Subject: Arm training robot for stroke rehabilitation

Hello,

We supply rehabilitation clinics and need an upper-limb training robot. It carries the weight of a weak arm while the seated patient plays games on a screen. We expect to sell 200 a year.

It must carry adult arms of up to 4 kg and feel nearly weightless, with no more than 2 N m left at the shoulder. Patients lean on the grip, so allow 70 N downward there. We need the upper arm to move from 30° above level to 50° below, the elbow to bend 90°, the forearm to tilt 40° and rotate 75° each way, and at least 80 mm of length adjustment in both upper arm and forearm.

One robot must treat either arm, with shoulders up to 400 mm apart, without moving the robot or the chair. Staff need at least 300 mm of powered height adjustment that runs only while a key is held and stays put if the power fails.

One person wheels it between rooms through 1,200 mm doors. With screen, stand and computer it should weigh no more than 110 kg. It must not tip when pushed near the top with 15% of its own weight. Whatever touches skin must wipe clean between patients.

Supply is 220 V through a standard IEC C14 inlet, with at most 170 W for the robot itself. Our software needs every joint angle and the hand's squeeze over USB. The display is a 39 inch unit with VESA 200 × 200 M6 mounting. IEC 60601-1 applies.

The factory cost should be about 7,000 euros complete. We understand you have machining, sheet-metal, welding, printing and assembly shops, and regular suppliers for castings, mouldings, formed plastics, extrusions, rubber, springs, electronics and finishing.

Regards,
Purchasing, rehabilitation equipment

# The design

**What the arm has to carry**

Two loads govern. A 4 kg limb lies in the cuffs, and 70 N presses on the grip at full reach: 310 mm of upper arm plus 390 mm from elbow to grip, so 700 mm. The limb and the arm's own weight put an estimated 23 N m on the shoulder with the arm level. The 2 N m limit on what the patient feels matters more than strength.

**Choosing how to float a limb**

| Choice | Option | Sized at the limits | Result |
|---|---|---|---|
| Weight support | Motor and reducer | Holds 23 N m; needs torque sensing to feel light, a brake and safety-rated control | Loses on cost |
| | Counterweight | 23 N m on a 150 mm tail needs 15.6 kg | Loses on mass and tipping |
| | Adjustable spring | Needs no power and still supports when the mains fails | Chosen |
| Upper arm | Single bar | Elbow axis tilts with the arm, up to 66° | Forearm swings downhill |
| | Parallelogram | Elbow axis stays upright | Chosen |
| Either side | Two complete arms | Doubles the joints | Loses on cost |
| | One arm on a slide, two forearm modules, one hand | 518 mm of slide | Chosen |
| Front support | One castor | Tipping edge, drawn between castor stems, 253 mm from the column axis | Tips sooner |
| | Two castors, 148 mm apart | 285 mm | Chosen |

**Shoulder spring and ropes**

The spring lies in a housing on the upper bar. Two ropes run from the housing's end round one pulley on the spring's end, then round a pulley at the shoulder to the lower bar, so the spring moves half as far as the rope.

- Rate: 5 mm wire, 25.4 mm mean diameter, 22 coils: 79,300 × 5⁴ / (8 × 25.4³ × 22) = 17.2 N/mm.
- Full support, arm level: the spring pulls 844 N. Half of that on a 54.4 mm lever gives about 23 N m.
- Least support is about 11 N m. A lead screw moves the spring's nut 25 mm between the two.
- Worst stretch is 1,197 N. Shear is 8 × 1,197 × 25.4 / (π × 5³) = 619 MPa, or 808 MPa with the curvature factor. Shot-peened chrome-silicon wire allows about 814 MPa under steady load, so the margin is thin. Every lift cycles the spring: its fatigue life isn't shown, and a stronger spring must be worked out.
- Each rope carries 1,197 / 4 = 299 N against 2.6 kN. One alone carries about 600 N.

The forearm has a smaller spring of the same kind, 3.5 mm wire and 5.5 N/mm.

**Locking the length under a leaning patient**

With the arm 66° down, the bars lie only 70 × cos 66° = 28.5 mm apart. The grip load then puts 70 × 390 / 28.5 = 958 N along a bar, or about 1,100 N with the forearm's weight. A friction clamp at 0.15 on two faces would need 3.7 kN of squeeze. I use a 5 mm sprung pin in a drilled rod instead: 1,100 / 19.6 = 56 MPa of shear. It sets the length in 10 mm steps over 90 mm.

**The joints, from boom to hand**

Only the lift has a motor. The other axes are moved by hand.

| Axis | Range | What carries it |
|---|---|---|
| Lift | 350 mm | Bought column, 2,000 N; estimated load under 500 N |
| Shoulder swing | 200° | 20 mm shaft, two 6004 bearings |
| Shoulder turn | 170° | 17 mm shaft, two 6903 bearings |
| Upper arm | 36° up, 66° down | 8 mm pins, flanged bearings |
| Elbow | −5° to 100° | 12 mm shaft, two 6001 bearings |
| Forearm tilt | 45° each way | 8 mm pin, two F688 bearings |
| Forearm rotation | 85° and 90° | 10 mm shaft, two 6000 bearings |

The swing bearings are the most heavily loaded pair. The arm never points straight out from the shoulder link, so in training the grip stays within about 715 mm of the swing axis. 70 N there is 50 N m; over their 25 mm spacing that is 2.0 kN each. The weight of arm and limb adds roughly 1 kN, against a static rating of about 5 kN.

The raised spring housing cannot pass under the shoulder link. A latch therefore keeps the arm 42° to 85° out of line with the link during training. To change sides, staff park the arm level or lower, pull the latch and turn the arm through. They also swap the forearm module, move the hand across and rehang the upper cuff on the other side, which takes a hexagon key.

The boom is 55 × 50 × 4 mm aluminium tube. Its highest bending stress is at the 25 mm harness hole, 210 mm behind the swing axis: 70 N × 925 mm = 65 N m, about 8 MPa before the weight of arm and limb.

**A base that passes doors but still tips too soon**

The rear castors stand 856 mm apart. The rear cross bar is solid steel, 910 × 60 × 30 mm, so its 12.8 kg lies far from the edges over which the arm would tip the robot.

**Making 200 a year**

At this volume I avoid large moulding tools. Milled blocks and plates suit the arm, where bearing seats must line up.

| Pieces | Material | Process and what it asks |
|---|---|---|
| Base cover, housing shells | ABS | Vacuum formed and routed; drafted walls, no moulded bosses; both shells share a tool |
| Base and housing frames | S235 steel | Sawn and laser cut, welded, powder coated; rail seat ground after welding |
| Boom | 6061-T6 | Mitred tubes and milled head, welded, painted |
| Arm blocks, plates, links | 6061-T6 | Milled, anodised; paired seats in one set-up |
| Post, sensor caps, pulleys | 6061-T6 | Turned, anodised |
| Spring housings | 6063-T6 | One 34 × 36 mm extrusion, sawn to 240 and 279 mm |
| Pivot pins, rods, swing and wrist shafts | 303 stainless | Turned or bright bar |
| Turn and elbow shafts | 42CrMo4 | Turned, nickel plated |
| Cuff shells, grip crank | 5052-H32 | Laser cut, rolled or bent |
| Slide blocks, stowage holder | Acetal | Milled |
| Handle brackets | PA12 | Laser sintered |
| Cuff pads | Skinned closed-cell foam | Laser cut, shaped warm |
| Grip sleeve | Silicone | Compression moulded |

Column, rails, bearings, springs, ropes, castors, plungers, sensors, power supplies and the display cart are bought.

**Leads that follow the arm**

The harness runs through a drag chain under the slide, up inside the boom, and then in loops outside the joints. Plugs at shoulder, elbow and hand let modules come off. Magnetic sensors read the six arm angles across a 1 mm gap, so they add no friction. A transducer reads the air pressure under the grip sleeve.

**Assembly and service**

Weld the frames, then fit castors, column and base cover. Add the housing frame, rails, carriage and electrics, and close the shells. Bolt on the boom and build the swing joint in its head. The shoulder post, upper arm and forearm modules are built on the bench and fitted in that order, the right forearm with its hand already on. Then hang the second forearm module behind the housing. A forearm module slides out of its socket once its lead is unplugged and one sprung pin is pulled. The park lock must be in first, because the spring would throw up an unloaded arm.

**Check against the brief**

- 4 kg limb: to be tested; about 23 N m available against an estimated 23, so there is no reserve; the stronger spring must give some.
- 2 N m left at the shoulder: to be tested; estimated 1.8 at worst, with the lightest arms. Whether that holds with rope and bearing friction has to be worked out. The empty arm can be 3 out, so it settles at one height.
- 70 N at the grip: to be tested. One bearing at the elbow end of the bars sees an estimated 905 N against a rating of about 917 N. The two 6001 of the elbow, 16 mm apart, see 70 × 390 / 16 = 1.7 kN each before the weights, against about 2.4 kN. A margin of 1% on an estimate is too little, so the bars' ends need larger bearings. The elbow's sum needs the weights, and the forearm's two F688 need one for leaning on the low stop, 26 mm from their pivot.
- Upper arm 30° up, 50° down: met in training, 36° and 66°.
- Elbow 90°: met, 100°.
- Forearm tilt 40°: missed in one region. With the upper arm short and low, and the elbow straight, the forearm meets rubber pads on the spring housing, as early as 2° up. With the elbow bent 20° it passes. Can your therapists work with that bend there? If not, the shoulder spring must move off the upper bar, which needs a new rope layout.
- Forearm rotation 75°: met, 85° and 90°.
- Length adjustment 80 mm: met, 90 and 100 mm.
- Either arm, shoulders 400 mm apart: met, 518 mm of slide.
- Height 300 mm: met, 350 mm. It runs only while a key is held. The 12 mm screw's slope, 3 / (π × 10.5) = 0.09, is close to greased friction of about 0.1, so the column's maker must confirm that it stays put without power.
- 1,200 mm doors: met, 1,016 mm over pedals turned fully outward, with the arm turned forward. One person wheels robot and cart in turn: to be tested.
- 110 kg: met by estimate, 66 kg robot plus 31 kg cart and equipment.
- Tipping: missed by estimate. A castor lifts at about 90 N with the arm stretched out; 15% of 66 kg is 97 N. Before any patient uses the robot, the castors must stand further out, to the rear as well, until tests show that no push below 15% of the weight lifts one; how far has to be worked out, also for 70 N on the outstretched grip, and it takes some of the 184 mm left at the door.
- Wipe-clean: met for pads and grip, missed for the webbing straps and the elastic loops on them that hold the pads, which must be unscrewed for washing. Before delivery they must become polyurethane-coated straps with silicone loops, and an adjustable clasp instead of hook-and-loop, at some extra cost. The clasp has yet to be chosen and tried: it must close snugly on every adult arm and not let the limb slip out.
- 170 W: to be tested. Motor 96 W plus sensor supply 15 W leaves 59 W for losses.
- C14 inlet, VESA 200: met. The 39 inch display's picture is drawn 930 mm across its corners, not 991, and must be redrawn.
- Joint angles and squeeze over USB: to be tested; there are sensors for six arm angles and the grip's pressure.
- IEC 60601-1: to be tested. There is no emergency stop; the mains switch cuts the drive, and the risk analysis must show whether that is enough or a stop must be added. The bars close on each other at the low stop and need a finger guard.
- 200 a year: served by formed covers, sawn and cut stock, and machining without large tools.
- 7,000 euros: not costed; parts and work must be priced. Springs instead of arm motors, formed covers, one housing extrusion and a shared hand serve it.

One more trade-off: if a limb slips out at full support, the arm strikes its top buffers with an estimated 3.3 kN. The two bearings of a shoulder pivot are together rated about 2.8 kN static and need inspection after such a blow. A brake that grips only on a fast rise, also when the park lock is forgotten, must be added between shoulder and upper bar and tested before release. A plain damper won't do: the estimated 1.8 N m leaves 0.2 of the 2 N m for its drag at training speed, too little to slow a thrown arm. None of the changes named above is in the model yet: it still has the castors too close in, the webbing straps with elastic loops and hook-and-loop, the present shoulder spring on the upper bar, the present bearings at the bars' ends and the display drawn too small, and it lacks the brake and the finger guard.

design.py (build123d, millimetres) builds the pieces and their assembly, and ends with product, the parts list, where each made piece names the folder of its shop programs. Part 1 of 5:

FILE: design.py
"""Spring-balanced upper-limb training robot on a lifting column, with its second forearm module and its display cart.

z is up, the column stands at the origin, the patient sits toward +y and the arm is set up for the right side (+x).
Pieces of the arm are drawn about their joint: x across, y along the limb, z up.
"""

import functools
from collections import defaultdict, namedtuple
from contextlib import contextmanager
from math import asin, atan2, cos, degrees, hypot, radians, sin, sqrt, tan

from build123d import *


X, Y, Z = Vector(1, 0, 0), Vector(0, 1, 0), Vector(0, 0, 1)
SIDES = (1, -1)
LOW = (Align.CENTER, Align.CENTER, Align.MIN)
PITCH = {2.5: 0.45, 3: 0.5, 4: 0.7, 5: 0.8, 6: 1, 8: 1.25, 10: 1.5}  # ISO 261
CLEAR = {2.5: 2.9, 3: 3.4, 4: 4.5, 5: 5.5, 6: 6.6, 8: 9}  # ISO 273
COUNTERBORE = {2.5: 4.8, 3: 6, 4: 8, 5: 9.5, 6: 11}
BEARINGS = {"6004": (20, 27, 42, 12), "6903": (17, 21.2, 30, 7), "6001": (12, 17.1, 28, 8), "6000": (10, 15.1, 26, 8), "F608": (8, 12.1, 22, 7), "F698": (8, 11, 19, 6), "F688": (8, 10.6, 16, 5)}  # ISO 15: bore, inner ring, outside, width
FLANGES = {"F608": (25, 1.5), "F698": (22, 1.5), "F688": (18, 1)}
CIRCLIPS = {"6001": (29.4, 2.9, 4.8, 5.4), "6000": (27.2, 2.8, 4.7, 5.3)}  # DIN 472 for the bearing's seat: groove, width, lugs, gap
CIRCLIP_T, CIRCLIP_SLOT, CIRCLIP_HOLE = 1.2, 1.3, 2
LEAD_IN = 0.4
SLIP, TIGHT = 0.01, 0.01  # g6 shafts in bearings and H7 holes; M7 seats of outer rings
DOWEL_FIT = 0.02  # undersize reamers: m6 dowels stand 0.018 to 0.035 tight
SHORT = 1  # a shaft ends so far inside the stack that its screw clamps; the stack's tolerances take 0.55 at most

# ---- The pose
LIFTED, SLIDE_AT, SWING_AT, HEADING, UPPER_AT, ELBOW_AT, FORE_AT = 96, 222, -34, 8, 14, -4, 30
STOWED_PIVOT, STOWED_SLOPE, STOWED_ELBOW = (86, -110, 555), 15.5, 90

# ---- Ranges
STROKE, SWING_HALF, TURN_HALF = 350, 100, 85
TURN_LATCHED = 42  # in training the arm stays so far out of line with the shoulder link, and the raised spring housing passes beside it
UPPER_DOWN, UPPER_UP, UPPER_EXTENDS, LENGTH_STEP = -66, 36, 90, 10
ELBOW_OPEN, ELBOW_BENT, ELBOW_LOCKS, FORE_HALF = -5, 100, (ELBOW_AT, 30, 60, 90), 45
PARKED = (UPPER_AT, 0, -UPPER_AT)
CUFF_BACK, GRIP_OUT = 45, 55  # cuff and grip slide back together, and the grip out alone: 290 to 390 from the elbow
PRONATION, SUPINATION, CUFF_HALF = 85, 90, 92

# ---- Base
SKIRT, WING_KNUCKLE, WING_TOP, SPINE_TOP, COVER_WALL = 88, 122, 142, 178, 3.2
WING_END, WING_Y, WING_R, WING_DRAFT, SPINE_DRAFT, BLEND_R = 426, -92, 64, 4, 20, 5
SPINE_PLAN = [(104, -200), (136, 90, 1500), (104, 462, 105)]
SPINE_SIDE = [(-172, 40), (480, 40), (480, 145), (280, SPINE_TOP, 1000), (-72, SPINE_TOP, 20), (-108, 153, 30), (-164, 150, 12)]
WHEEL_D, CASTOR_H, CASTOR_TRAIL, CASTOR_X, PEDAL_REACH = 75, 87, 24, 428, 80
NOSE_CASTOR_X, NOSE_CASTOR_Y = 74, 380
TUBE_W, TUBE_H, TUBE_WALL, TUBE_R, PLATE = 60, 30, 3, 5, 10
CROSS_Y, CROSS_L, SPINE_X, SPINE_L = -101, 910, 50, 440
SPINE_Y = CROSS_Y + TUBE_W / 2
TUBE_Z = CASTOR_H + PLATE
FRAME_TOP = TUBE_Z + TUBE_H
WING_BLOCK_X, SPINE_BLOCK_Y = 300, 180

# ---- Column: width, depth, bottom and top of each sleeve
COLUMN_FOOT, COLUMN_HEAD = FRAME_TOP + PLATE, 610
OUTER, MIDDLE, INNER = (160, 120, COLUMN_FOOT, 432), (142, 102, 198, 490), (124, 84, 250, COLUMN_HEAD)
SLEEVE_WALL, SLEEVE_R, RIM_H = 4, 9, 8
FOOT_BOLTS = [(sx * SPINE_X, sy * 35) for sx in SIDES for sy in SIDES]
HEAD_BOLTS = [(sx * 45, sy * 26) for sx in SIDES for sy in SIDES]
SPINDLE_X, SPINDLE_LEAD, MOTOR_LEAD = -28, 3, (15, 26)

# ---- Housing
TOP, NECK, RIM_HALF, BODY_HALF, SHIELD_DEPTH, BODY_DEPTH, SHELL_WALL, SHELL_DRAFT = 933, 556, 385, 373, 64, 57, 3, 3
CHEEK_Z, CHEEK_R, CHIN = 704, 165, (60, 564)
SCOOP, SCOOP_R = (388, 585), 312
CHEEK_SLOPE = degrees(atan2(CHEEK_Z - CHIN[1], BODY_HALF - CHIN[0]))
CHEEK_CENTRE = (BODY_HALF - CHEEK_R, 0, CHEEK_Z + CHEEK_R * tan(radians(45 - CHEEK_SLOPE / 2)))
SEAM_GAP, FRONT_SCREW = 0.4, (280, 818)
SLOT_HALF, SLOT_W, SHELL_SCREW_Y, RIM_SCREW_Z, TAB_ANGLE = 347, 50, 17, 914, 14
SWITCH_Y, SWITCH_Z, SWITCH_CUT, GROMMET_ANGLE, GROMMET_CUT = 12, 824, (19.4, 13.2), 48, (16, 16)
INLET_X, INLET_CUT, INLET_SCREW = -165, (27.5, 32), 20  # IEC 60320 C14 with flange
DATA_X, DATA_CUT, DATA_SCREW, DATA_L = -44, (12, 13), 14, 42  # USB-B panel socket with its isolator, beside the inlet
PANEL_LEGS, PANEL_W, PANEL_T, PANEL_DEEP, PANEL_CUT_X, PANEL_CUT = ((-72, -58), (42, 28)), 46, 3, 4.5, -14, (82, 40)
HANDLE_X, HANDLE_Y, HANDLE_Z, HANDLE_D, HANDLE_WALL, HANDLE_L = 222, -108, 818, 24, 2, 428
HANDSET_X, HANDSET = 201, (58, 22, 145)
WEB_T, BEAM_Z, BEAM, GUSSET, GUSSET_X = 8, 877.5, (724, 75, 14.5), (48, 95), 22
RAIL_Z, RAIL_Y, RAIL_L = BEAM_Z + BEAM[2], 18, 690  # size 15 profile rail
RAIL_SCREWS = [60 * k - 330 for k in range(12)]
END_X, END_SCREWS, STOP_RELIEFS = 348, [(355, 30), (355, -30)], (14, 4)
CONTROLLER_AT, SUPPLY_AT, BOARD_AT = (-115, 820), (45, 820), (155, 815)
CONTROLLER_SCREWS, SUPPLY_SCREWS = [(70, 0), (-70, 0)], [(19.5, 0), (-19.5, 0)]
BOARD, BOARD_SCREWS = (100, 70, 1.6), [(sx * 45, sy * 30) for sx in SIDES for sy in SIDES]
BOARD_PLUGS = {"J1": (-43, 5), "J2": (-24, 28), "J3": (0, 28), "J4": (30, 28)}
WEB_WINDOW, WINDOW_D, EARTH_AT = (50, 730), 40, (-125, 725)
MAINS_CLIPS, HARNESS_CLIP, CARRIAGE_CLIP_X = [(-70, 705), (100, 710), (265, 770), (250, 850)], (33, 790), 42  # their screws
MAINS_BUNDLE, HARNESS_BUNDLE, CLIP_T, CLIP_LEG = 6, 10, 1.2, 8
CHAIN_W, CHAIN_H, CHAIN_R, CHAIN_RUN, CHAIN_END, CHAIN_SCREWS = 16, 12, 15, 290, 24, (-5, 5)  # drag chain: its straight length and its end brackets
CHAIN_X, CHAIN_Y, CHAIN_Z, DRIVER_X, DRIVER_SCREWS = -42, -21, 831, -30, (-6, 6)
TROUGH_X, TROUGH_L, TROUGH_H, TROUGH_SCREWS, ANGLE_OUT, ANGLE_T = -183, 306, 20, [(-300, 843), (-66, 843)], 30, 3
HOLDER_HALF, HOLDER_LOW, HOLDER_LIP, HOLDER_TOP, HOLDER_SCREWS, HOLDER_LOCK = 23, 545, 589, 603, [(12, 595), (-12, 595)], (89, 4)
HOLDER_FRONT, HOLDER_PLAY, HOLDER_SLOT = 26, 0.4, 12

# ---- Carriage and boom
BLOCK_X, BLOCK_HOLES, CARRIAGE_Z = 42, 13, RAIL_Z + 28  # size 15 blocks: M4 on a 26 square
CARRIAGE_HALF, CARRIAGE_T, NECK_H, LEVER_X, EAR_R, EAR_H = 74, 6, 21, 90, 8, 15
CARRIAGE_W, NECK_L, NECK_W, DECK_END = 80, 76, SLOT_W - 6, 62
CARRIAGE_SCREWS = [(sx * (BLOCK_X + dx * BLOCK_HOLES), sy * (RAIL_Y + dy * BLOCK_HOLES)) for sx in SIDES for sy in SIDES for dx, dy in ((1, 1), (-1, 1), (1, -1))]
DECK_SCREWS = [(x, y) for x, y in CARRIAGE_SCREWS if x > 0 and abs(y) < NECK_W / 2]
FLANGE_SCREWS = [at for at in CARRIAGE_SCREWS if at not in DECK_SCREWS]
SADDLE, SADDLE_SCREWS, BOOM_BOLTS = (104, 76, 8), [(sx * 26, sy * 13) for sx in SIDES for sy in SIDES], [(sx * 42, sy * 28) for sx in SIDES for sy in SIDES]
SADDLE_Z = CARRIAGE_Z + NECK_H
BOOM_Z = SADDLE_Z + 2 * SADDLE[2]
BOOM_W, BOOM_H, BOOM_WALL, BOOM_R, BOOM_SLOPE, BOOM_TOP = 55, 50, 4, 4, 33, 1103
STUB_Y, STUB_L, SWING_Y, HEAD_L = -5, 18, 297, 72
RISE_L = (BOOM_TOP - BOOM_H / 2 - BOOM_Z - STUB_L) / sin(radians(BOOM_SLOPE))
KNEE_Y = STUB_Y + RISE_L * cos(radians(BOOM_SLOPE))
REACH_L = SWING_Y - HEAD_L - KNEE_Y
STUB_MITRE, KNEE_MITRE = (90 - BOOM_SLOPE) / 2, BOOM_SLOPE / 2
HARNESS_EXIT, HARNESS_HOLE = 110, 25  # the harness's JST XH plug passes

# ---- Shoulder swing and turn
HEAD_FLOOR, SWING_SPACER, CAP_SPIGOT, CAP_D, CAP_H, CAP_LEAD = 3, 13, 10, 52, 24, (10, -6)
LOCK_R, LOCK_TRAVEL, SECTOR_T, SECTOR_HUB, SECTOR_LOBE, LOBE_HALF, SECTOR_DOWEL = 50, 8, 10, 22, 36, 116, (47, 12)
STOP_PIN, STOP_GROOVE, SWING_PIN_R, SWING_GROOVE = 8, 8.6, 28.5, 7
LATCH_D, LATCH_PIN, LATCH_TRAVEL, TURN_GROOVE = 10, 6, 4, 6  # ring-pull index plunger M10 x 1, and the depth of its groove
LINK_Z, LINK_L, LINK_T, LINK_R, NUT_RECESS, PLUG_RECESS = 1040, 124, 22, 30, 9, 2.5
POST_H, POST_D, POST_SPIGOT, SPIGOT_D, TURN_SPACER, TURN_PIN_R, DOG_Z = 54, 38, 28, 36, 49, 23.5, -21
TURN_COLLAR, TURN_GAP, TURN_HEAD, SWING_HEAD = 4, 1.2, 10, 7
LASER_SCREWS, LENS_Y = (16, 34), 5

# ---- Upper arm
SHOULDER_TOP, SHOULDER_BACK, SHOULDER_PLATE, PLATE_T = 111, 23, 8, 6
SHOULDER_SCREWS, SHOULDER_TIE = [(y, z) for y in (-39, -7) for z in (100, 70)], (-22, -37)
BARS, BAR_W, BAR_TOP, BAR_LOW, GAP = 70, 46, 21, -7.5, 1.5
SHOULDER_PLUG_Z, ELBOW_PLUG_Z, TURN_LEAD_Z = 64, -9, 40
HEEL_R, HEEL_PLAY, OVERRUN = 38.5, 0.5, 12  # the upper bar's heel, and the degrees by which a blow may drive the bar into its buffers
RAMP_Y, RAMP_H, RAMP_SLOPE, RAMP_HIT, TOP_BUFFER = 23, 10, 30, 11, (15, 25)
FORK, SHOULDER_FORK, RETAINER = BAR_W / 2 + GAP, BAR_W / 2 + 2, (8.2, 20, 2)
LONG_GRIP = BAR_W + 2 * RETAINER[2]
ELBOW_FORK, ELBOW_GRIP, ELBOW_PIN_HEAD = BAR_W / 2 + 2, BAR_W + 2, 2  # for the F698 at the bars' ends
ROD_X, ROD_Z, BAR_TUBE_D, BAR_TUBE_WALL, ROD_D, SOCKET = 14, 11, 15, 2, 10, 18
ROOT_TAIL, ROOT_END, GUIDE_FROM, GUIDE_TO, MID_PIVOT, CLAMP_Y, UPPER_L = 10, 42, 125, 188, 150, 180, 220
GUIDE_TAIL = 10  # by this the two guide blocks overlap at the low stop
END_L, END_SOCKET, ROD_L, FLAT_DEPTH, ROD_PLAY = 30, 22, 160, 2, 0.05
BAR_TUBE_L = GUIDE_FROM - ROOT_END + 2 * SOCKET
INDEX_D, INDEX_PIN, INDEX_TRAVEL, INDEX_THREADS = 8, 5, 5, {"Short": 4.5, "Medium": 7, "Long": 12.5}  # index plungers M8 x 1
ANCHOR, ANCHOR_W, ANCHOR_T, ANCHOR_SLOT, ANCHOR_SCREWS, ANCHOR_PIN = (85, -15), 16, 9, 7.4, (131, 170), 4
NOSE_AT, NOSE_L, NOSE_FLANGE, NOSE_DROP, HOUSING_TILT, PILLAR_SCREWS = (85, 55), 15, 4, 8.5, 24, (-10, 10)
HOUSING_SCREWS, HOUSING_FLOOR = [(sx * 8, y) for sx in SIDES for y in (38, 53)], 2.4
BRACKET_Z, BRACKET_T, SWIVEL_Z, SWIVEL_D, SWIVEL_R, SWIVEL_GAP, SWIVEL_L = -58, 4, -18, 10, 12, 1, 5.6

# ---- Balancers
# Two ropes run side by side round a pulley on each spring's end, so each bears a quarter of the spring's force and the spring stretches half as far.
# As set, the springs carry the empty arm; at full support they float a limb of 4 kg at full length.
# The knobs change the preload, so each rate follows gravity exactly at one setting: the forearm's in the middle of its range, the shoulder's with a heavy limb.
HOUSING_W, HOUSING_H, HOUSING_BORE, HOUSING_R, UPPER_HOUSING_L, FORE_HOUSING_L, TAIL = 34, 36, 31, 2, 240, 268, 11
CAP_SCREWS, END_CAP_T, THRUST, THRUST_SEAT = [(sx * 13, sz * 14) for sx in SIDES for sz in SIDES], 6, (19, 4), 3  # AXK 0619 between its washers
SPRING_D, PLUG_D, LEAD_SCREW_L, LEAD_HEAD = 30.4, HOUSING_BORE - 0.3, 90, (20, 6)
TAIL_PAD_H, TAIL_PAD_FLOOR, NOSE_RECESS = 8, 4, (16, 1.5)
Spring = namedtuple("Spring", "wire coils initial pitch thread grip")  # N of initial tension; pitch, major diameter and length of its plugs' thread, which measures SPRING_D over the wire
UPPER_SPRING, FORE_SPRING = Spring(5, 22, 70, 5, 23, 13), Spring(3.5, 14, 40, 4, 26, 12)
UPPER_SET, FORE_SET = (21, 4, 153), (25, 5, 91)  # nut's way from full support, its way on to least support, spring's fitted length
NUT_FLANGE, PLUG_FORK, PLUG_PIN, COLLAR_H, LOCK_NUT_H, END_PLAY = 5, 14.5, 5.5, 3.2, 7, 0.2
TICK_PITCH, TICK_Z, TICK_W, TICK_DEPTH = 5, (5, 10), 1, 0.3
PULLEY_R, PULLEY_W, PULLEY_ROOM, PULLEY_SLOT, FORE_PULLEY, ROOT_PULLEY_W, ROOT_SLOT = 12.5, 8, 15, 8.4, (66, 11), 10, 10.5
ROPE_D, ROPE_GROOVE, ROPE_X, ROPE_TOP, ROPE_FLOOR, ROPE_NOTCH, SLEEVE_D = 2, 2.2, 1.8, (4, 86), -1.5, 25, 10.6
EYE_T, EYE_WALL, EYE_SHANK, NIPPLE, NIPPLE_X, NIPPLE_SEAT = 3.5, 2.2, 16, (4, 5), 2.6, 1  # swaged ends of the ropes

# ---- Elbow, forearm and hand
ELBOW_DROP, ARM_X, POST_AHEAD, ELBOW_T, ELBOW_R, ELBOW_BOSS, ELBOW_SEAT, ELBOW_LOCK_R, SHIM = 158, 84, 45, 12, 27, 32, 24, 20.5, 1
FOOT_H, FOOT_W, FOOT_SIDE_SCREWS, FOOT_DOWELS, FOOT_SCREW_X = 36, 22, (19, 30.5), [(-6.5, 5), (6.5, 25)], 8
TONGUE_W, TONGUE_PLAY, SHOE_W, SHOE_SCREWS = 22, 0.1, 38, [(sx * 17, sy * 15) for sx in SIDES for sy in SIDES]  # the forearm module's socket
SHOE_H = ELBOW_T + TONGUE_PLAY + INDEX_THREADS["Medium"]
POST_LOW = -ELBOW_DROP + SHIM + ELBOW_T + BARS
POST_FORK, ROOT_TOP, TIE_D, BUFFER_D = HOUSING_W / 2 + GAP, 11, 8, 12
POST_TIES = [(y, s * (off / cos(radians(FORE_HALF)) + y * tan(radians(FORE_HALF)))) for y, s, off in ((3, -1, (HOUSING_H + TIE_D) / 2), (6, 1, ROOT_TOP + BUFFER_D / 2))] + [ROPE_TOP]  # two stops, and the rope's anchor
CUFF_Y, CUFF_ARM_HALF, ARM_PLATE_T, SLIDE_BLOCK, WIRING_POCKET, LID_T = 170, 38, 8, (46, 80, 26), (18, 46, 15), 6
SLIDE_SCREWS = [(sx * 18, sy * 28) for sx in SIDES for sy in SIDES]
TRACK_Y, TRACK_L, TRACK_T, TRACK_SEAT, TRACK_SCREWS = CUFF_Y - CUFF_BACK / 2, 116, 9, 2, [(sx * 13.5, y) for sx in SIDES for y in (-50, 0, 50)]
T_NUT, T_NECK, TRACK_SLOT, TRACK_CHANNEL, TRACK_LIP = 10, 5.7, 6.2, 11, 4.5  # DIN 508 M5 for a 6 slot
SLIDE_Z = TRACK_SEAT - TRACK_T - HOUSING_H / 2
CUFF_FLAT, CUFF_T, CUFF_L, CUFF_ARC, CUFF_SCREW_Y = 20, 2, 50, 65, 14
Cuff = namedtuple("Cuff", "r rise")  # inside radius of the shell, and the height of the pad's upright wings
FORE_CUFF, UPPER_CUFF, UPPER_CUFF_X = Cuff(36, 45), Cuff(53, 22), 102  # 77 and 111 wide inside their pads, whose outer sides lie in line
PAD_T, PAD_L, PAD_TAPER, STRAP_W, STRAP_T, KEEPER_H = 6, 100, 26, 50, 1.5, 10
GRIP_Y, WRIST_AHEAD, ARM_Z, HAND_BAR = 290, 92, 55, (25, 8, 296)
WRIST_Y = GRIP_Y + WRIST_AHEAD
BAR_PLAY, CHANNEL_W = 0.2, HAND_BAR[0] + 0.3
WRIST_LOW = SLIDE_Z - ARM_Z + HAND_BAR[1] + BAR_PLAY
WRIST_L, WRIST_LEG, WRIST_SEAT, WRIST_LOCK_R, WRIST_SCREW_X = 26, 14, 18, 22, 6.5
CRANK_T, CRANK_W, CRANK_DROP, CRANK_BEND = 6, 30, 59, 9
GRIP_D, GRIP_BASE, GRIP_H, GRIP_SCREW_Y, GRIP_POCKET = 36, 20, 138, 14, 14
SENSOR_D, SENSOR_H, SENSOR_FLAT, SENSOR_STANDOFF, MAGNET_STEM, AIR_GAP = 22, 14, 10.5, 3, 6, 1
SENSOR_CAP_D, SENSOR_CAP_H, SENSOR_SCREW_R = 34, 24, 13.5
SENSOR_BACK = SENSOR_STANDOFF + 1 + SENSOR_H
PIN_HEAD, PLUG_Z, LEAD_SOCKET = 2.5, 17, (4.2, 3, 3)  # JST SH sockets
JUNCTION_X, JUNCTION_W, JUNCTION_H, JUNCTION_WALL, JUNCTION_SCREWS, JUNCTION_LEAD = 43, 24, 26, 4.5, [(4.5, 4.5), (-4.5, -4.5)], (-4, 4)
GLAND_Z, GLAND_L = 15, 30
JACK_X, DSUB_GAP, DSUB_CUT, HOOD_L, HOOD_HALF, SIDE_ENTRY = 12.5, 6.3, (19.4, 10.6, 2), 26, 9.5, 21  # IEC 60807-3 size E: jack screws, mated flanges, panel cut-out; the hoods
DSUB_UP, DSUB_SHEET, DSUB_SCREWS = 11, (20, 20, 1, 32), [(-14, 7), (-14, -7)]  # their brackets
DUCT, DUCT_Y, BUCKLE, BUCKLE_ANGLE = (14, 45, 8), -62, (18, STRAP_W + 5, 3), 60

# ---- Display cart
VESA = [(sx * 100, sz * 100) for sx in SIDES for sz in SIDES]  # VESA 200
CART_AT, CART_HALF, CART_DEPTH, SCREEN, SCREEN_Z, SHELF_Z = (-5, 1520), 335, 235, (830, 482), 1453, (605, 935)


# ======== Features that pieces share
FEATURES = {}  # each piece's holes, threads and turned profile, for its programs


def piece(make):
    """Builds a piece once, and keeps the list of its features."""

    @functools.cache
    @functools.wraps(make)
    def once(*sizes):
        FEATURES[(make.__name__, *sizes)] = FEATURES["open"] = []
        return make(*sizes)

    return once


def features(make, *sizes):
    make(*sizes)
    return FEATURES[(make.__name__, *sizes)]


def slope(angle):
    return tan(radians(angle))


def polar(r, angle):
    return r * cos(radians(angle)), r * sin(radians(angle))


def mirrored(half):
    return half + [(-p[0], *p[1:]) for p in reversed(half)]


def outline(corners, mode=Mode.ADD):
    """A polygon in the open sketch; a corner's third number is its radius."""
    flat = [c[:2] for c in corners]
    turning = sum(a[0] * b[1] - a[1] * b[0] for a, b in zip(flat, flat[1:] + flat[:1]))
    shape = Face(Wire.make_polygon(flat if turning > 0 else flat[::-1]))
    for c in corners:
        if len(c) > 2:
            shape = shape.fillet_2d(c[2], [shape.vertices().sort_by_distance((c[0], c[1], 0))[0]])
    add(shape, mode=mode)


def block(x, y, z, mode=Mode.ADD):
    """A box between two values on each axis."""
    with Locations((sum(x) / 2, sum(y) / 2, sum(z) / 2)):
        Box(abs(x[1] - x[0]), abs(y[1] - y[0]), abs(z[1] - z[0]), mode=mode)


def both(half):
    return -half, half


def rod(d, start, along, length, mode=Mode.ADD):
    with Locations(Plane(start, z_dir=along)):
        Cylinder(d / 2, length, align=LOW, mode=mode)


def turned(profile):
    """Revolves corners (diameter, z, chamfer) about z."""
    points = []
    for k, c in enumerate(profile):
        here = Vector(c[0] / 2, c[1])
        neighbours = [Vector(p[0] / 2, p[1]) for p in (profile[k - 1], profile[(k + 1) % len(profile)])]
        points += [here + (p - here).normalized() * c[2] for p in neighbours] if len(c) > 2 else [here]
    FEATURES["open"].append({"kind": "profile", "points": [(p.X, p.Y) for p in points]})
    revolve(Face(Wire.make_polygon([(p.X, 0, p.Y) for p in points])), Axis.Z)


def thread(d, start, end, pitch=None, x=0):
    """An outside thread along z, from its tip."""
    FEATURES["open"].append({"kind": "thread", "d": d, "pitch": pitch or PITCH[d], "from": start, "to": end, "x": x})


def holes(points, along, d, depth, kind="drill", through=False, sink=0, pitch=None):
    """Holes from their mouths: "drill", "flat" (flat floor), "ream" and "bore" (H7, with a lead-in) or "tap"; sink is a 90 degree countersink's diameter."""
    pitch = pitch or PITCH[d] if kind == "tap" else 0
    pilot, deeper = {"tap": (round((d - pitch) * 20) / 20, 2.5 * pitch), "ream": (round(d - 0.2, 1), 0.6)}.get(kind, (d, 0))
    sink = sink or (d + 2 * LEAD_IN if kind in ("ream", "bore") else 0)
    side = [(sink / 2, 0), (d / 2, (sink - d) / 2)] if sink else [(d / 2, 0)]
    side += [(d / 2, depth)]
    if through or kind in ("flat", "bore"):
        side += [(0, depth)]
    else:
        side += [(pilot / 2, depth), (pilot / 2, depth + deeper)] * bool(deeper) + [(0, depth + deeper + 0.3 * pilot)]
    cutter = Solid.revolve(Face(Wire.make_polygon([(r, 0, z) for r, z in [(0, 0), *side]])), 360, Axis.Z)
    with Locations(*[Plane(p, z_dir=along) for p in points]):
        add(cutter, mode=Mode.SUBTRACT)
    FEATURES["open"] += [{"kind": kind, "at": tuple(Vector(p)), "along": tuple(Vector(along).normalized()), "d": d, "depth": depth, "through": through, "sink": sink, "pitch": pitch, "pilot": pilot, "deeper": deeper} for p in points]


def screw_holes(points, along, size, depth, head=None):
    """Clearance holes through a wall; head is a counterbore's depth, or "sunk" for an ISO 10642 head."""
    if head and head != "sunk":
        holes(points, along, COUNTERBORE[size], head, "flat")
    holes(points, along, CLEAR[size], depth, through=True, sink=2.24 * size if head == "sunk" else 0)


def circlip_groove(kind, floor, outward):
    """The groove in front of the bearing that lies on a bore's floor."""
    d, flank = CIRCLIPS[kind][0], Vector(floor) + outward * BEARINGS[kind][3]
    rod(d, flank, outward, CIRCLIP_SLOT, Mode.SUBTRACT)
    FEATURES["open"].append({"kind": "groove", "at": tuple(flank), "d": d, "width": CIRCLIP_SLOT})


def arc_slot(radius, start, end, width, pin, mode=Mode.SUBTRACT):
    """An arc slot in the open sketch, whose ends stop a pin at the two angles."""
    play = degrees((width - pin) / 2 / radius)
    SlotArc(Edge.make_circle(radius, Plane.XY, start + play, end - play), width, mode=mode)


def rims(part, axis):
    """The outer edges of the first and last faces along an axis."""
    ends = part.faces().filter_by(axis).sort_by(axis)
    return ends[0].outer_wire().edges() + ends[-1].outer_wire().edges()


def facing(point, z, x=None):
    return Location(Plane(point, x_dir=x, z_dir=z))


def spot(frame, *point):
    return (frame * Pos(*point)).position


def way(frame, direction):
    return spot(frame, *direction) - frame.position


# ======== Where the joints lie
CARRIAGE = Pos(SLIDE_AT, 0, 0)
RISE = CARRIAGE * Pos(0, STUB_Y, BOOM_Z + STUB_L) * Rot(BOOM_SLOPE, 0, 0)
BOOM_HEAD = CARRIAGE * Pos(0, SWING_Y, BOOM_TOP - BOOM_H)
SWING = CARRIAGE * Pos(0, SWING_Y, LINK_Z) * Rot(0, 0, SWING_AT)
TURN = SWING * Pos(LINK_L, 0, -LINK_T - POST_H) * Rot(0, 0, HEADING - SWING_AT)
SHOULDER = TURN * Pos(0, SHOULDER_BACK, -SHOULDER_TOP)
UPPER = SHOULDER * Rot(UPPER_AT, 0, 0)
LOWER = SHOULDER * Pos(0, 0, -BARS) * Rot(UPPER_AT, 0, 0)
MID_LINK = UPPER * Pos(0, MID_PIVOT, 0) * Rot(-UPPER_AT, 0, 0)
ELBOW = UPPER * Pos(0, UPPER_L, 0) * Rot(-UPPER_AT, 0, 0)
HOUSING_ON_BAR = Pos(0, *NOSE_AT) * Rot(HOUSING_TILT, 0, 0) * Pos(0, NOSE_L, 0)
CART = Pos(*CART_AT, 0)
STOWED = Pos(*STOWED_PIVOT) * Rot(0, STOWED_SLOPE, 0) * facing((0, 0, 0), -Z, -Y)


def forearm_frames(elbow, side, bend, lift):
    """The elbow's hub, its moving link, the post and the forearm; side is 1 for the right arm."""
    hub = elbow * Pos(-side * ARM_X, 0, -ELBOW_DROP)
    link = hub * Rot(0, 0, side * bend)
    post = link * Pos(side * ARM_X, POST_AHEAD, ELBOW_DROP - BARS)
    return hub, link, post, post * Rot(lift, 0, 0)


RIGHT = forearm_frames(ELBOW, 1, ELBOW_AT, FORE_AT)
LEFT = forearm_frames(STOWED * forearm_frames(Location(), -1, STOWED_ELBOW, FORE_HALF)[3].inverse(), -1, STOWED_ELBOW, FORE_HALF)
FORE = RIGHT[3]
WRIST = FORE * Pos(-ARM_X, WRIST_Y, ARM_Z)
GRIP = WRIST * Pos(0, -WRIST_AHEAD, -CRANK_DROP)


def on_cheek(angle):
    """A place on the housing's seam, round its right cheek; z points out."""
    return Pos(*CHEEK_CENTRE) * Rot(0, 90 + angle, 0) * Pos(0, 0, CHEEK_R)


def on_underside(x):
    """A place on the housing's seam, on its left underside; z points out."""
    return Pos(x, 0, CHIN[1] + (-x - CHIN[0]) * slope(CHEEK_SLOPE)) * Rot(0, 180 + CHEEK_SLOPE, 0)


def shell_screw(seam, side, y=SHELL_SCREW_Y):
    """Where a screw's head bears on the drafted wall beside the seam."""
    return seam * Pos(0, side * y, -y * slope(SHELL_DRAFT)) * Rot(-side * SHELL_DRAFT, 0, 0)


RIM_END, TAB = Pos(RIM_HALF, 0, RIM_SCREW_Z) * Rot(0, 90, 0), on_cheek(TAB_ANGLE)
SWITCH, GROMMET = shell_screw(Pos(BODY_HALF, 0, SWITCH_Z) * Rot(0, 90, 0), -1, SWITCH_Y), on_cheek(GROMMET_ANGLE)
INLET = on_underside(INLET_X) * Pos(0, 0, -PANEL_DEEP)
DATA = INLET * Pos(DATA_X, 0, -PANEL_T)
OPENINGS = [(GROMMET, GROMMET_CUT), (on_underside(INLET_X) * Pos(PANEL_CUT_X, 0, 0), PANEL_CUT)]
TROUGH, DRIVER = Pos(TROUGH_X, -WEB_T / 2, CHAIN_Z) * Rot(0, 0, 90), CARRIAGE * Pos(DRIVER_X, -CARRIAGE_W / 2 - ANGLE_T, CHAIN_Z + 2 * CHAIN_R) * Rot(0, 0, -90)
FIXED_END, MOVING_END = Pos(CHAIN_X, CHAIN_Y, CHAIN_Z), CARRIAGE * Pos(DRIVER_X, CHAIN_Y, CHAIN_Z + 2 * CHAIN_R)
ENDS = (Rot(0, 0, 0), Rot(0, 0, 180))
REAR_SHELL, FRONT_SHELL = (end * Pos(0, 0, TOP) * Rot(90, 0, 0) for end in ENDS)


# ======== Base
@functools.cache
def base_form(wall=0, below=0):
    """The base cover as a solid, less a wall; below carries its skirt on downward."""

    def wing_plan(z, inset):
        r = WING_R - inset

        def on_end(angle, side):
            return side * (WING_END + polar(r, angle)[0]), WING_Y + polar(r, angle)[1]

        with BuildSketch(Plane.XY.offset(z)) as plan:
            with BuildLine():
                for side in SIDES:
                    ThreePointArc(on_end(-86, side), on_end(0, side), on_end(84, side))
                RadiusArc(on_end(84, 1), on_end(84, -1), -WING_END / cos(radians(84)) - r)
                RadiusArc(on_end(-86, -1), on_end(-86, 1), -WING_END / cos(radians(86)) - r)
            make_face()
        return plan.sketch

    knuckle = WING_KNUCKLE - 0.3 * wall
    with BuildPart() as wing:
        loft([wing_plan(SKIRT - below, wall - below * slope(WING_DRAFT)), wing_plan(knuckle, wall + (knuckle - SKIRT) * slope(WING_DRAFT)), wing_plan(WING_TOP - wall, 14 + 0.58 * wall)], ruled=True)
        fillet(wing.edges().group_by(Axis.Z)[-1], 7 - wall)
    with BuildPart() as cover:
        with BuildSketch(Plane.XY.offset(SKIRT - below)):
            outline(mirrored(SPINE_PLAN))
            if wall:
                offset(amount=below * slope(SPINE_DRAFT) - wall / cos(radians(SPINE_DRAFT)), kind=Kind.INTERSECTION)
        extrude(amount=100 + below, taper=SPINE_DRAFT)
        with BuildSketch(Plane.YZ):
            outline(SPINE_SIDE)
            if wall:
                offset(amount=-wall, kind=Kind.INTERSECTION)
        extrude(amount=200, both=True, mode=Mode.INTERSECT)
        flanks = [f for f in cover.faces() if abs(f.normal_at().Z - sin(radians(SPINE_DRAFT))) < 0.01]
        fillet([e for e in cover.edges() if sum(e in f.edges() for f in flanks) == 1 and e.center().Z > SKIRT + 1], 8 - wall)
        add(wing.part)
        fillet([e for e in cover.edges(Select.NEW) if e.center().Z > SKIRT + 1], BLEND_R + wall)
    return cover.part


@piece
def make_base_cover():
    with BuildPart() as cover:
        add(base_form())
        add(base_form(COVER_WALL, 12), mode=Mode.SUBTRACT)
        with BuildSketch(Plane.XY.offset(WING_TOP + 10)):
            RectangleRounded(OUTER[0] + 4, OUTER[1] + 4, SLEEVE_R + 2)
        extrude(amount=40, mode=Mode.SUBTRACT)
    return cover.part


def box_tube(plane, w, h, wall, r, length):
    with BuildSketch(plane) as section:
        RectangleRounded(w, h, r)
        RectangleRounded(w - 2 * wall, h - 2 * wall, r - wall, mode=Mode.SUBTRACT) if r > wall else Rectangle(w - 2 * wall, h - 2 * wall, mode=Mode.SUBTRACT)
    extrude(section.sketch, length)


@piece
def make_cross_bar():
    """Solid, since it lies farthest from the edges over which the arm would tip the robot."""
    with BuildPart() as bar:
        Box(CROSS_L, TUBE_W, TUBE_H)
        holes([(s * CASTOR_X, 0, -TUBE_H / 2) for s in SIDES], Z, 11, 12)  # the castors' stems end here
        screw_holes([(s * WING_BLOCK_X, 0, -TUBE_H / 2) for s in SIDES], Z, 5, TUBE_H)
    return bar.part


@piece
def make_spine_tube():
    with BuildPart() as tube:
        box_tube(Plane.YZ, TUBE_W, TUBE_H, TUBE_WALL, TUBE_R, SPINE_L)
        holes([(y - SPINE_Y, 0, -TUBE_H / 2) for _, y in FOOT_BOLTS[:2]], Z, 16, TUBE_H, through=True)  # the column's screws pass
        screw_holes([(SPINE_BLOCK_Y - SPINE_Y, 0, -TUBE_H / 2)], Z, 5, TUBE_H)
    return tube.part


@piece
def make_castor_plate():
    with BuildPart() as plate:
        with BuildSketch():
            RectangleRounded(44, 40, 5)
        extrude(amount=PLATE)
        holes([(0, 0, 0)], Z, 10, PLATE, "tap", True)
    return plate.part


@piece
def make_nose_plate():
    with BuildPart() as plate:
        with BuildSketch():
            outline(mirrored([(NOSE_CASTOR_X + 16, -90, 5), (NOSE_CASTOR_X + 16, 16, 16)]))
        extrude(amount=PLATE)
        holes([(s * NOSE_CASTOR_X, 0, 0) for s in SIDES], Z, 10, PLATE, "tap", True)
    return plate.part


@piece
def make_column_plate():
    with BuildPart() as plate:
        with BuildSketch():
            outline(mirrored([(86, -112, 8), (86, 140, 8)]))
        extrude(amount=PLATE)
        screw_holes([(x, y, 0) for x, y in FOOT_BOLTS], Z, 8, PLATE)
    return plate.part


def cover_block(height):
    with BuildPart() as boss:
        turned([(0, 0), (30, 0, 0.5), (30, height, 0.5), (0, height)])
        holes([(0, 0, 0)], Z, 5, min(height, 14), "tap", height < 14)
    return boss.part


@piece
def make_wing_block():
    return cover_block(WING_TOP - COVER_WALL - FRAME_TOP)


@piece
def make_spine_block():
    return cover_block(SPINE_TOP - COVER_WALL - FRAME_TOP)


# ======== Housing
@functools.cache
def shell_form(wall=0, below=0):
    """Half the housing as a solid, less a wall: y up from its top, z out of the seam; below carries it on past the seam."""
    draft, foot = slope(SHELL_DRAFT), NECK - 12 - TOP
    grow = below * draft - wall
    with BuildPart() as shield:
        with BuildSketch(Plane.XY.offset(-below)):
            outline(mirrored([(RIM_HALF + grow, foot - grow), (RIM_HALF + grow, grow)]))
        extrude(amount=SHIELD_DEPTH - wall + below, taper=SHELL_DRAFT)
        fillet(shield.edges().group_by(Axis.Z)[-1].filter_by(Axis.Y), 24 - wall)
        fillet([e for e in shield.faces().sort_by(Axis.Y)[-1].edges() if e.center().Z > 1 - below], 8 - wall)
        step = BODY_DEPTH - 1 - 0.6 * wall
        scoop = [(0, -30), (SCOOP_R - (step + 30) * draft + wall, -30), (SCOOP_R + wall, step, 4 - wall), (SCOOP_R + wall + 24, step + 16), (0, step + 16)]
        for side in SIDES:
            with BuildSketch(Plane.XZ.offset(TOP - SCOOP[1])):
                outline([(side * (SCOOP[0] - c[0]), *c[1:]) for c in scoop])
            revolve(axis=Axis((side * SCOOP[0], SCOOP[1] - TOP, 0), Z), mode=Mode.SUBTRACT)
        fillet([e for e in shield.edges() if e.geom_type not in (GeomType.LINE, GeomType.CIRCLE) and abs(e.center().X) > BODY_HALF and e.center().Y < -30], 4.5 - wall)  # the rim's lower edge
    with BuildPart() as half:
        with BuildSketch(Plane.XY.offset(-below)):
            outline(mirrored([(CHIN[0], CHIN[1] - TOP), (BODY_HALF, CHEEK_Z - TOP, CHEEK_R), (BODY_HALF, -18)]))
            if wall:
                offset(amount=grow, kind=Kind.INTERSECTION)
        extrude(amount=BODY_DEPTH - wall + below, taper=SHELL_DRAFT)
        fillet([e for e in half.edges().group_by(Axis.Z)[-1] if abs(e.center().X) > 1], 20 - wall)
        add(shield.part)
    return half.part


def shell(place, side, face_screws=()):
    into = place.inverse()
    with BuildPart() as cover:
        add(shell_form())
        add(shell_form(SHELL_WALL, 10), mode=Mode.SUBTRACT)
        split(bisect_by=Plane.XY.offset(SEAM_GAP / 2))
        block(both(SLOT_HALF), (-10, 5), both(SLOT_W / 2), Mode.SUBTRACT)
        block(both(100), (NECK - TOP - 30, NECK - TOP), both(80), Mode.SUBTRACT)
        if side < 0:  # the switch's cut-out starts from a hole
            holes([spot(into * SWITCH, 0, 0, 0.1)], way(into * SWITCH, -Z), SWITCH_CUT[1] - 0.2, SHELL_WALL + 0.3, through=True)
        for seam, size in OPENINGS + [(SWITCH, SWITCH_CUT)] * (side < 0):
            with Locations(into * seam):
                Box(*size, 16, mode=Mode.SUBTRACT)
        for end, turn in zip(ENDS, SIDES):
            for seam in (RIM_END, TAB):
                head = into * end * shell_screw(seam, side * turn)
                screw_holes([spot(head, 0, 0, 0.1)], way(head, -Z), 4, SHELL_WALL + 0.3)
        for x, z, depth, size in face_screws:
            screw_holes([(x, z - TOP, depth)], -Z, size, SHELL_WALL)
    return cover.part


@piece
def make_rear_shell():
    return shell(REAR_SHELL, -1, [(s * HANDLE_X, HANDLE_Z, BODY_DEPTH, 6) for s in SIDES] + [(x, z, SHIELD_DEPTH, 5) for x, z in HOLDER_SCREWS])


@piece
def make_front_shell():
    return shell(FRONT_SHELL, 1, [(s * FRONT_SCREW[0], FRONT_SCREW[1], BODY_DEPTH, 6) for s in SIDES])


@piece
def make_head_plate():
    with BuildPart() as plate:
        with BuildSketch():
            outline(mirrored([(40, SHELL_WALL + 1 - SHIELD_DEPTH, 5), (66, -44, 5), (66, 46, 5)]))
            with Locations(MOTOR_LEAD):
                Circle(8, mode=Mode.SUBTRACT)
        extrude(amount=PLATE)
        screw_holes([(x, y, PLATE) for x, y in HEAD_BOLTS], -Z, 8, PLATE)
    return plate.part


@piece
def make_frame_web():
    """Stands on the head plate and carries the beam and the electrics; y is the height above the floor."""
    tab_edge = [(p.X, p.Z) for p in (spot(TAB, s * 16, 0, -15) for s in SIDES)]
    with BuildPart() as web:
        with BuildSketch():
            outline(mirrored([(58, COLUMN_HEAD + PLATE), (105, 680, 30), (290, 738, 30), *tab_edge, (320, 802, 8), (320, 846, 8), (352, 860, 5), (352, BEAM_Z)]))
            for near, far in PANEL_LEGS:
                outline([(p.X, p.Z) for p in (spot(INLET, x, 0, z) for x, z in ((near, -PANEL_T), (far, -PANEL_T), (far, -100), (near, -100)))])
            with Locations(WEB_WINDOW):
                Circle(WINDOW_D / 2, mode=Mode.SUBTRACT)
        extrude(amount=WEB_T)
        for (x, z), screws, size in ((CONTROLLER_AT, CONTROLLER_SCREWS, 4), (SUPPLY_AT, SUPPLY_SCREWS, 3), (BOARD_AT, BOARD_SCREWS, 3)):
            screw_holes([(x + u, z + v, WEB_T) for u, v in screws], -Z, size, WEB_T)
        screw_holes([(s * x, z, WEB_T) for x, z in ((HANDLE_X, HANDLE_Z), FRONT_SCREW) for s in SIDES], -Z, 6, WEB_T)
        holes([(*EARTH_AT, WEB_T)], -Z, 4, WEB_T, "tap", True)  # the earth screw's seat is masked from the coat
        holes([(x, z, WEB_T) for x, z in (*MAINS_CLIPS, HARNESS_CLIP, *TROUGH_SCREWS)], -Z, 3, WEB_T, "tap", True)
    return web.part


@piece
def make_inlet_plate():
    """Welded to the web's two legs, so that a tug on a cord reaches the frame and not the shells."""
    (start, _), (end, _) = PANEL_LEGS
    with BuildPart() as plate:
        with BuildSketch():
            with Locations(((start + end) / 2, 0)):
                RectangleRounded(end - start, PANEL_W, 4)
            RectangleRounded(*INLET_CUT, 1.5, mode=Mode.SUBTRACT)
            with Locations((DATA_X, 0)):
                RectangleRounded(*DATA_CUT, 1.5, mode=Mode.SUBTRACT)
        extrude(amount=-PANEL_T)
        holes([(s * INLET_SCREW, 0, 0) for s in SIDES], -Z, 3, PANEL_T, "tap", True)
        screw_holes([(DATA_X, s * DATA_SCREW, 0) for s in SIDES], -Z, 3, PANEL_T)
    return plate.part

def folded_angle(up, out, t, width):
    """A folded sheet along y: the back of its upright leg lies on x = 0, the top of its foot on z = 0."""
    with BuildSketch(Plane.XZ) as section:
        outline([(0, up), (-t, up), (-t, 0, t + 1), (-out, 0), (-out, -t), (0, -t, 2 * t + 1)])
    extrude(section.sketch, width / 2, both=True)


TROUGH_SHEET, DRIVER_SHEET = (TROUGH_H, ANGLE_OUT, ANGLE_T, TROUGH_L), (CARRIAGE_Z + CARRIAGE_T - CHAIN_Z - 2 * CHAIN_R, ANGLE_OUT, ANGLE_T, CHAIN_END)


@piece
def make_chain_trough():
    with BuildPart() as trough:
        folded_angle(*TROUGH_SHEET)
        screw_holes([(-ANGLE_T, TROUGH_X - x, z - CHAIN_Z) for x, z in TROUGH_SCREWS], X, 3, ANGLE_T)
        holes([spot(TROUGH.inverse() * FIXED_END, x, 0, 0) for x in CHAIN_SCREWS], -Z, 3, ANGLE_T, "tap", True)
    return trough.part


@piece
def make_chain_driver():
    with BuildPart() as driver:
        folded_angle(*DRIVER_SHEET)
        screw_holes([(0, y, DRIVER_SHEET[0] - CARRIAGE_T / 2) for y in DRIVER_SCREWS], -X, 3, ANGLE_T)
        holes([spot(DRIVER.inverse() * MOVING_END, x, 0, 0) for x in CHAIN_SCREWS], -Z, 3, ANGLE_T, "tap", True)
    return driver.part


@piece
def make_web_gusset():
    with BuildPart() as gusset:
        with BuildSketch():
            outline([(6, 0), (GUSSET[0], 0), (GUSSET[0], 8), (8, GUSSET[1]), (0, GUSSET[1]), (0, 6)])
        extrude(amount=WEB_T)
    return gusset.part


@piece
def make_rail_beam():
    with BuildPart() as beam:
        Box(*BEAM, align=LOW)
        holes([(x, s * RAIL_Y, BEAM[2]) for x in RAIL_SCREWS for s in SIDES] + [(s * x, y, BEAM[2]) for x, y in END_SCREWS for s in SIDES], -Z, 4, BEAM[2], "tap", True)
    return beam.part


def shell_threads(seam):
    for side in SIDES:
        head = shell_screw(seam, side)
        holes([spot(head, 0, 0, -SHELL_WALL)], way(head, -Z), 4, 10.5, "tap")


@piece
def make_shell_tab():
    """Straddles the web's edge; the seam of the shells runs over its ridge, at x = 0."""
    ridge = -SHELL_WALL - 0.08
    eave = ridge - 26 * slope(SHELL_DRAFT)
    with BuildPart() as tab:
        with BuildSketch(Plane.XY.offset(-PLATE / 2)):
            outline([(ridge, 0), (eave, 26), (-30, 26, 5), (-30, WEB_T / 2 + 0.1), (-15, WEB_T / 2 + 0.1), (-15, -WEB_T / 2 - 0.1), (-30, -WEB_T / 2 - 0.1), (-30, -26, 5), (eave, -26)])
        extrude(amount=PLATE)
        shell_threads(Rot(0, 90, 0))
    return tab.part


@piece
def make_stowage_tab():
    with BuildPart() as tab:
        with BuildSketch():
            outline(mirrored([(22, -32, 5), (22, 0)]))
        extrude(amount=PLATE)
        holes([(x, z - COLUMN_HEAD, PLATE) for x, z in HOLDER_SCREWS], -Z, 5, PLATE, "tap", True)
    return tab.part


@piece
def make_slide_stop():
    """Stands on the beam's end; the rim of both shells is screwed to it."""
    ridge, height = RIM_HALF - SHELL_WALL - END_X - 0.02, 34
    eave = ridge - 36 * slope(SHELL_DRAFT)
    with BuildPart() as stop:
        with BuildSketch():
            outline([(0, -36, 2), (eave, -36, 6), (ridge, 0), (eave, 36, 6), (0, 36, 2)])
        extrude(amount=height)
        block((15, 40), both(40), (0, STOP_RELIEFS[0]), Mode.SUBTRACT)
        block((15, 40), both(40), (height - STOP_RELIEFS[1], height), Mode.SUBTRACT)
        screw_holes([(x - END_X, y, height) for x, y in END_SCREWS], -Z, 4, height, 12)
        shell_threads(Pos(-END_X, 0, -RAIL_Z) * RIM_END)
    return stop.part


@piece
def make_handle_bar():
    with BuildPart() as bar:
        Cylinder(HANDLE_D / 2, HANDLE_L)
        Cylinder(HANDLE_D / 2 - HANDLE_WALL, HANDLE_L, mode=Mode.SUBTRACT)
    return bar.part


@piece
def make_handle_bracket():
    """Stands on the shell at z = 0 about its screw; the bar leaves toward -x."""
    bar = -HANDLE_Y - BODY_DEPTH
    with BuildPart() as bracket:
        with BuildSketch(Plane.XZ):
            outline([(-13, 0), (13, 0), (13, bar + 2, 8), (0, bar + 15, 8), (-22, bar + 15), (-22, bar - 15), (-13, bar - 22)])
        extrude(amount=14.5, both=True)
        chamfer(rims(bracket, Axis.Y), 1.5)
        rod(HANDLE_D + 0.3, (HANDLE_L / 2 + 0.2 - HANDLE_X, 0, bar), -X, 20, Mode.SUBTRACT)
        screw_holes([(0, 0, bar + 15)], -Z, 6, bar + 15)
        holes([(0, 0, bar + 15)], -Z, 12.8, 19.6, "flat")
    return bracket.part


@piece
def make_stowage_holder():
    """Drawn about the pivot of the forearm that lies in it."""

    def upright(low, high):
        return [(p.Y, p.Z, 2) for p in (spot(STOWED.inverse(), x, 0, z) for x, z in mirrored([(HOLDER_HALF, low), (HOLDER_HALF, high)]))]

    back, jaw, front = STOWED_PIVOT[1] + SHIELD_DEPTH, HOUSING_W / 2, HOLDER_FRONT
    with BuildPart() as holder:
        with BuildSketch(Plane.YZ.offset(back)):
            outline(upright(HOLDER_LOW, HOLDER_TOP))
        extrude(amount=-jaw - back)
        with BuildSketch(Plane.YZ.offset(-jaw)):
            outline(upright(HOLDER_LOW, HOLDER_LIP))
        extrude(amount=jaw + front)
        block((-jaw, jaw + HOLDER_PLAY), (0, 200), (-60, HOUSING_H / 2), Mode.SUBTRACT)
        with BuildSketch(Plane.XY.offset(HOUSING_H / 2)):  # pulley and rope pass
            SlotCenterPoint((0, 50), (0, FORE_PULLEY[0] + PULLEY_R), HOLDER_SLOT)
        extrude(amount=40, mode=Mode.SUBTRACT)
        screw_holes([(-jaw, p.Y, p.Z) for p in (spot(STOWED.inverse(), x, 0, z) for x, z in HOLDER_SCREWS)], -X, 5, -jaw - back, 8)
        holes([(front, *HOLDER_LOCK)], -X, 5, front - jaw - HOLDER_PLAY, "tap", True)
    return holder.part


@piece
def make_interface_board():
    with BuildPart() as board:
        with BuildSketch():
            Rectangle(*BOARD[:2])
            with Locations(*BOARD_SCREWS):
                Circle(1.6, mode=Mode.SUBTRACT)
        extrude(amount=BOARD[2])
    return board.part


# ======== Carriage and boom
@piece
def make_carriage():
    """The deck in the slot carries the clamping lever's thrust back to the neck."""
    with BuildPart() as carriage:
        with BuildSketch():
            outline([(-CARRIAGE_HALF, -CARRIAGE_W / 2, 4), (CARRIAGE_HALF, -CARRIAGE_W / 2, 4), (CARRIAGE_HALF, -EAR_R, 9), (LEVER_X, -EAR_R), (LEVER_X, EAR_R), (CARRIAGE_HALF, EAR_R, 9), (CARRIAGE_HALF, CARRIAGE_W / 2, 4), (-CARRIAGE_HALF, CARRIAGE_W / 2, 4)])
        extrude(amount=CARRIAGE_T)
        with BuildSketch():
            outline([(0, -NECK_W / 2), (DECK_END, -NECK_W / 2, 5), (DECK_END, -EAR_R, 8.5), (LEVER_X, -EAR_R), (LEVER_X, EAR_R), (DECK_END, EAR_R, 8.5), (DECK_END, NECK_W / 2, 5), (0, NECK_W / 2)])
        extrude(amount=EAR_H)
        with BuildSketch():
            RectangleRounded(NECK_L, NECK_W, 4)
        extrude(amount=NECK_H)
        rod(2 * EAR_R, (LEVER_X, 0, 0), Z, EAR_H)
        holes([(LEVER_X, 0, EAR_H)], -Z, 6, EAR_H, "tap", True)
        holes([(0, 0, NECK_H)], -Z, 24, NECK_H, through=True)
        holes([(x, y, NECK_H) for x, y in SADDLE_SCREWS], -Z, 6, 14, "tap")
        screw_holes([(x, y, CARRIAGE_T) for x, y in FLANGE_SCREWS], -Z, 4, CARRIAGE_T, "sunk")
        screw_holes([(x, y, EAR_H) for x, y in DECK_SCREWS], -Z, 4, EAR_H, 5)
        holes([(x, -CARRIAGE_W / 2, CARRIAGE_T / 2) for x in (CARRIAGE_CLIP_X, *[DRIVER_X + x for x in DRIVER_SCREWS])], Y, 3, 6.5, "tap")
    return carriage.part


@piece
def make_saddle():
    with BuildPart() as plate:
        with BuildSketch():
            RectangleRounded(*SADDLE[:2], 8)
        extrude(amount=SADDLE[2])
        chamfer(rims(plate, Axis.Z), 0.8)
        holes([(0, 0, SADDLE[2])], -Z, 24, SADDLE[2], through=True)
        screw_holes([(x, y, SADDLE[2]) for x, y in SADDLE_SCREWS], -Z, 6, SADDLE[2], "sunk")
        holes([(x, y, 0) for x, y in BOOM_BOLTS], Z, 6, SADDLE[2], "tap", True, sink=2.24 * 6)
    return plate.part


@piece
def make_boom_foot():
    with BuildPart() as plate:
        with BuildSketch():
            RectangleRounded(*SADDLE[:2], 8)
            Circle(12, mode=Mode.SUBTRACT)
        extrude(amount=SADDLE[2])
        screw_holes([(x, y, SADDLE[2]) for x, y in BOOM_BOLTS], -Z, 6, SADDLE[2])
    return plate.part


def boom_tube(length, start, end):
    """A length of the boom's tube along y; each mitre leaves the upper side longer."""
    with BuildPart() as tube:
        box_tube(Plane.XZ.offset(-length - BOOM_H), BOOM_W, BOOM_H, BOOM_WALL, BOOM_R, length + 2 * BOOM_H)
        split(bisect_by=Plane((0, 0, 0), z_dir=(0, 1, slope(start))))
        split(bisect_by=Plane((0, length, 0), z_dir=(0, -1, slope(end))))
        if length > HARNESS_EXIT:
            holes([(0, HARNESS_EXIT, -BOOM_H / 2)], Z, HARNESS_HOLE, BOOM_WALL, through=True)
    return tube.part


@piece
def make_boom_stub():
    return boom_tube(STUB_L, 0, STUB_MITRE)


@piece
def make_boom_rise():
    return boom_tube(RISE_L, STUB_MITRE, KNEE_MITRE)


@piece
def make_boom_reach():
    return boom_tube(REACH_L, KNEE_MITRE, 0)


@piece
def make_boom_head():
    seat, half = BEARINGS["6004"][2], BOOM_W / 2
    with BuildPart() as head:
        with BuildSketch():
            Circle(half)
            outline(mirrored([(half, -HEAD_L), (half, 0)]))
        extrude(amount=BOOM_H)
        fillet([e for e in rims(head, Axis.Z) if e.center().Y > 1 - HEAD_L], BOOM_R)
        holes([(0, 0, BOOM_H)], -Z, seat, BOOM_H - HEAD_FLOOR, "bore")  # 6004 seats
        rod(36, (0, 0, 0), Z, HEAD_FLOOR, Mode.SUBTRACT)
        holes([(0, -LOCK_R, BOOM_H)], -Z, 16, 18, "tap", pitch=1.5)
        holes([(0, -LOCK_R, BOOM_H)], -Z, 8.2, BOOM_H, through=True)
        holes([(0, -SWING_PIN_R, 0)], Z, STOP_PIN - DOWEL_FIT, 15, "ream")
        holes([(CAP_LEAD[0], -HEAD_L, BOOM_H + CAP_LEAD[1] - 1)], Y, 6, HEAD_L - 15, through=True)  # sensor's lead with its plug
        holes([(0, half, BOOM_H + CAP_LEAD[1])], -Y, 4.5, 7, through=True)  # pointer's lead with its plug
        holes([(-half, 0, BOOM_H - 6.5)], X, 4, 6.7, "tap", True)
        holes([(0, half, z) for z in LASER_SCREWS], -Y, 2.5, 3.8, "tap")
    return head.part


# ======== Shoulder
def ring(bore, outside, length):
    with BuildPart() as sleeve:
        edge = min(0.3, length / 5)
        turned([(bore, 0, edge), (outside, 0, edge), (outside, length, edge), (bore, length, edge)])
    return sleeve.part


def joint_shaft(d, length, head_d, head_h, screw=None):
    """A shaft along z from under its head, which takes the sensor's magnet. It ends in a tapped hole, or in a fine thread for a DIN 981 nut."""
    with BuildPart() as shaft:
        fit = d - SLIP
        tip = [(fit, length, 0.5)] if screw else [(fit, length - 10), (d - 1.6, length - 10), (d - 1.6, length - 7.5), (fit, length - 7.5), (fit, length, 0.8)]
        turned([(0, -head_h), (head_d, -head_h, 0.5), (head_d, 0), (fit, 0), *tip, (0, length)])
        holes([(0, 0, -head_h)], Z, MAGNET_STEM, 7.5, "ream")
        if screw:
            holes([(0, 0, length)], -Z, screw, 2 * screw + 3, "tap")
        else:
            thread(d, length, length - 7.5, 1)
    return shaft.part


SWING_COLLAR = BOOM_TOP - BOOM_H + HEAD_FLOOR - LINK_Z - SECTOR_T
TURN_SEAT = POST_H - TURN_COLLAR - 2 * BEARINGS["6903"][3] - TURN_SPACER


@piece
def make_swing_shaft():
    return joint_shaft(20, BOOM_TOP - CAP_SPIGOT - LINK_Z + LINK_T - 1.5, 26, SWING_HEAD)


@piece
def make_swing_inner_spacer():
    return ring(20.2, 26, SWING_SPACER)


@piece
def make_swing_outer_spacer():
    return ring(36, 41.9, SWING_SPACER)


@piece
def make_swing_collar():
    return ring(20.2, 26, SWING_COLLAR)


@piece
def make_swing_cap():
    with BuildPart() as cap:
        turned([(36, -CAP_SPIGOT), (41.95, -CAP_SPIGOT, 0.5), (41.95, 0), (CAP_D, 0, 0.5), (CAP_D, CAP_H, 0.5), (44, CAP_H, 0.5), (44, 16), (SENSOR_D + 0.1, 16, 0.5), (SENSOR_D + 0.1, 0), (16, 0), (16, -2), (36, -2)])
        holes([(0, -CAP_D / 2, 8)], Y, 3, (CAP_D - SENSOR_D) / 2 + 0.2, "tap", True)
        holes([(CAP_LEAD[0], -11.5, 16)], -Z, 5.5, 18, through=True)
        holes([(CAP_LEAD[0], -21, CAP_LEAD[1])], Y, 5.5, 9, "flat")
        holes([(0, 21, CAP_LEAD[1])], -Y, 4.5, 3.3, through=True)
    return cap.part


@piece
def make_swing_lid():
    with BuildPart() as lid:
        turned([(0, -2.5), (44.08, -2.5, 0.5), (44.08, 0), (CAP_D, 0), (CAP_D, 3, 1.2), (0, 3)])
    return lid.part


@piece
def make_lock_sector():
    """Its hub is cut back where the pointer's beam passes in the three locked positions."""
    lock = 90 + SWING_AT
    with BuildPart() as sector:
        with BuildSketch() as plan:
            for radius, half in ((LOCK_R + 10, lock + 12), (SECTOR_LOBE, LOBE_HALF)):
                Circle(radius)
                outline([(0, 0), *[polar(120, half * k / 2) for k in range(-2, 3)]], Mode.INTERSECT)
            Circle(SECTOR_HUB)
            fillet([v for v in plan.vertices() if v.X < 0 and abs(v.Y) > SECTOR_HUB], 3)
            fillet([v for v in plan.vertices() if abs(v.Y) > 1 and (v.X > 0 or abs(v.Y) < SECTOR_HUB)], 7)
        extrude(amount=SECTOR_T)
        with BuildSketch(Plane.XY.offset(SECTOR_T)):  # the boom's stop pin runs here
            arc_slot(SWING_PIN_R, -SWING_HALF, SWING_HALF, STOP_GROOVE, STOP_PIN, mode=Mode.ADD)
        extrude(amount=-SWING_GROOVE, mode=Mode.SUBTRACT)
        holes([(0, 0, SECTOR_T)], -Z, 20, SECTOR_T, "ream", True)
        holes([(*polar(LOCK_R, a), SECTOR_T) for a in (-lock, 0, lock)], -Z, 8.2, SECTOR_T, through=True, sink=9.5)
        holes([(*SECTOR_DOWEL, SECTOR_T)], -Z, 6, SECTOR_T, "ream", True)
    return sector.part
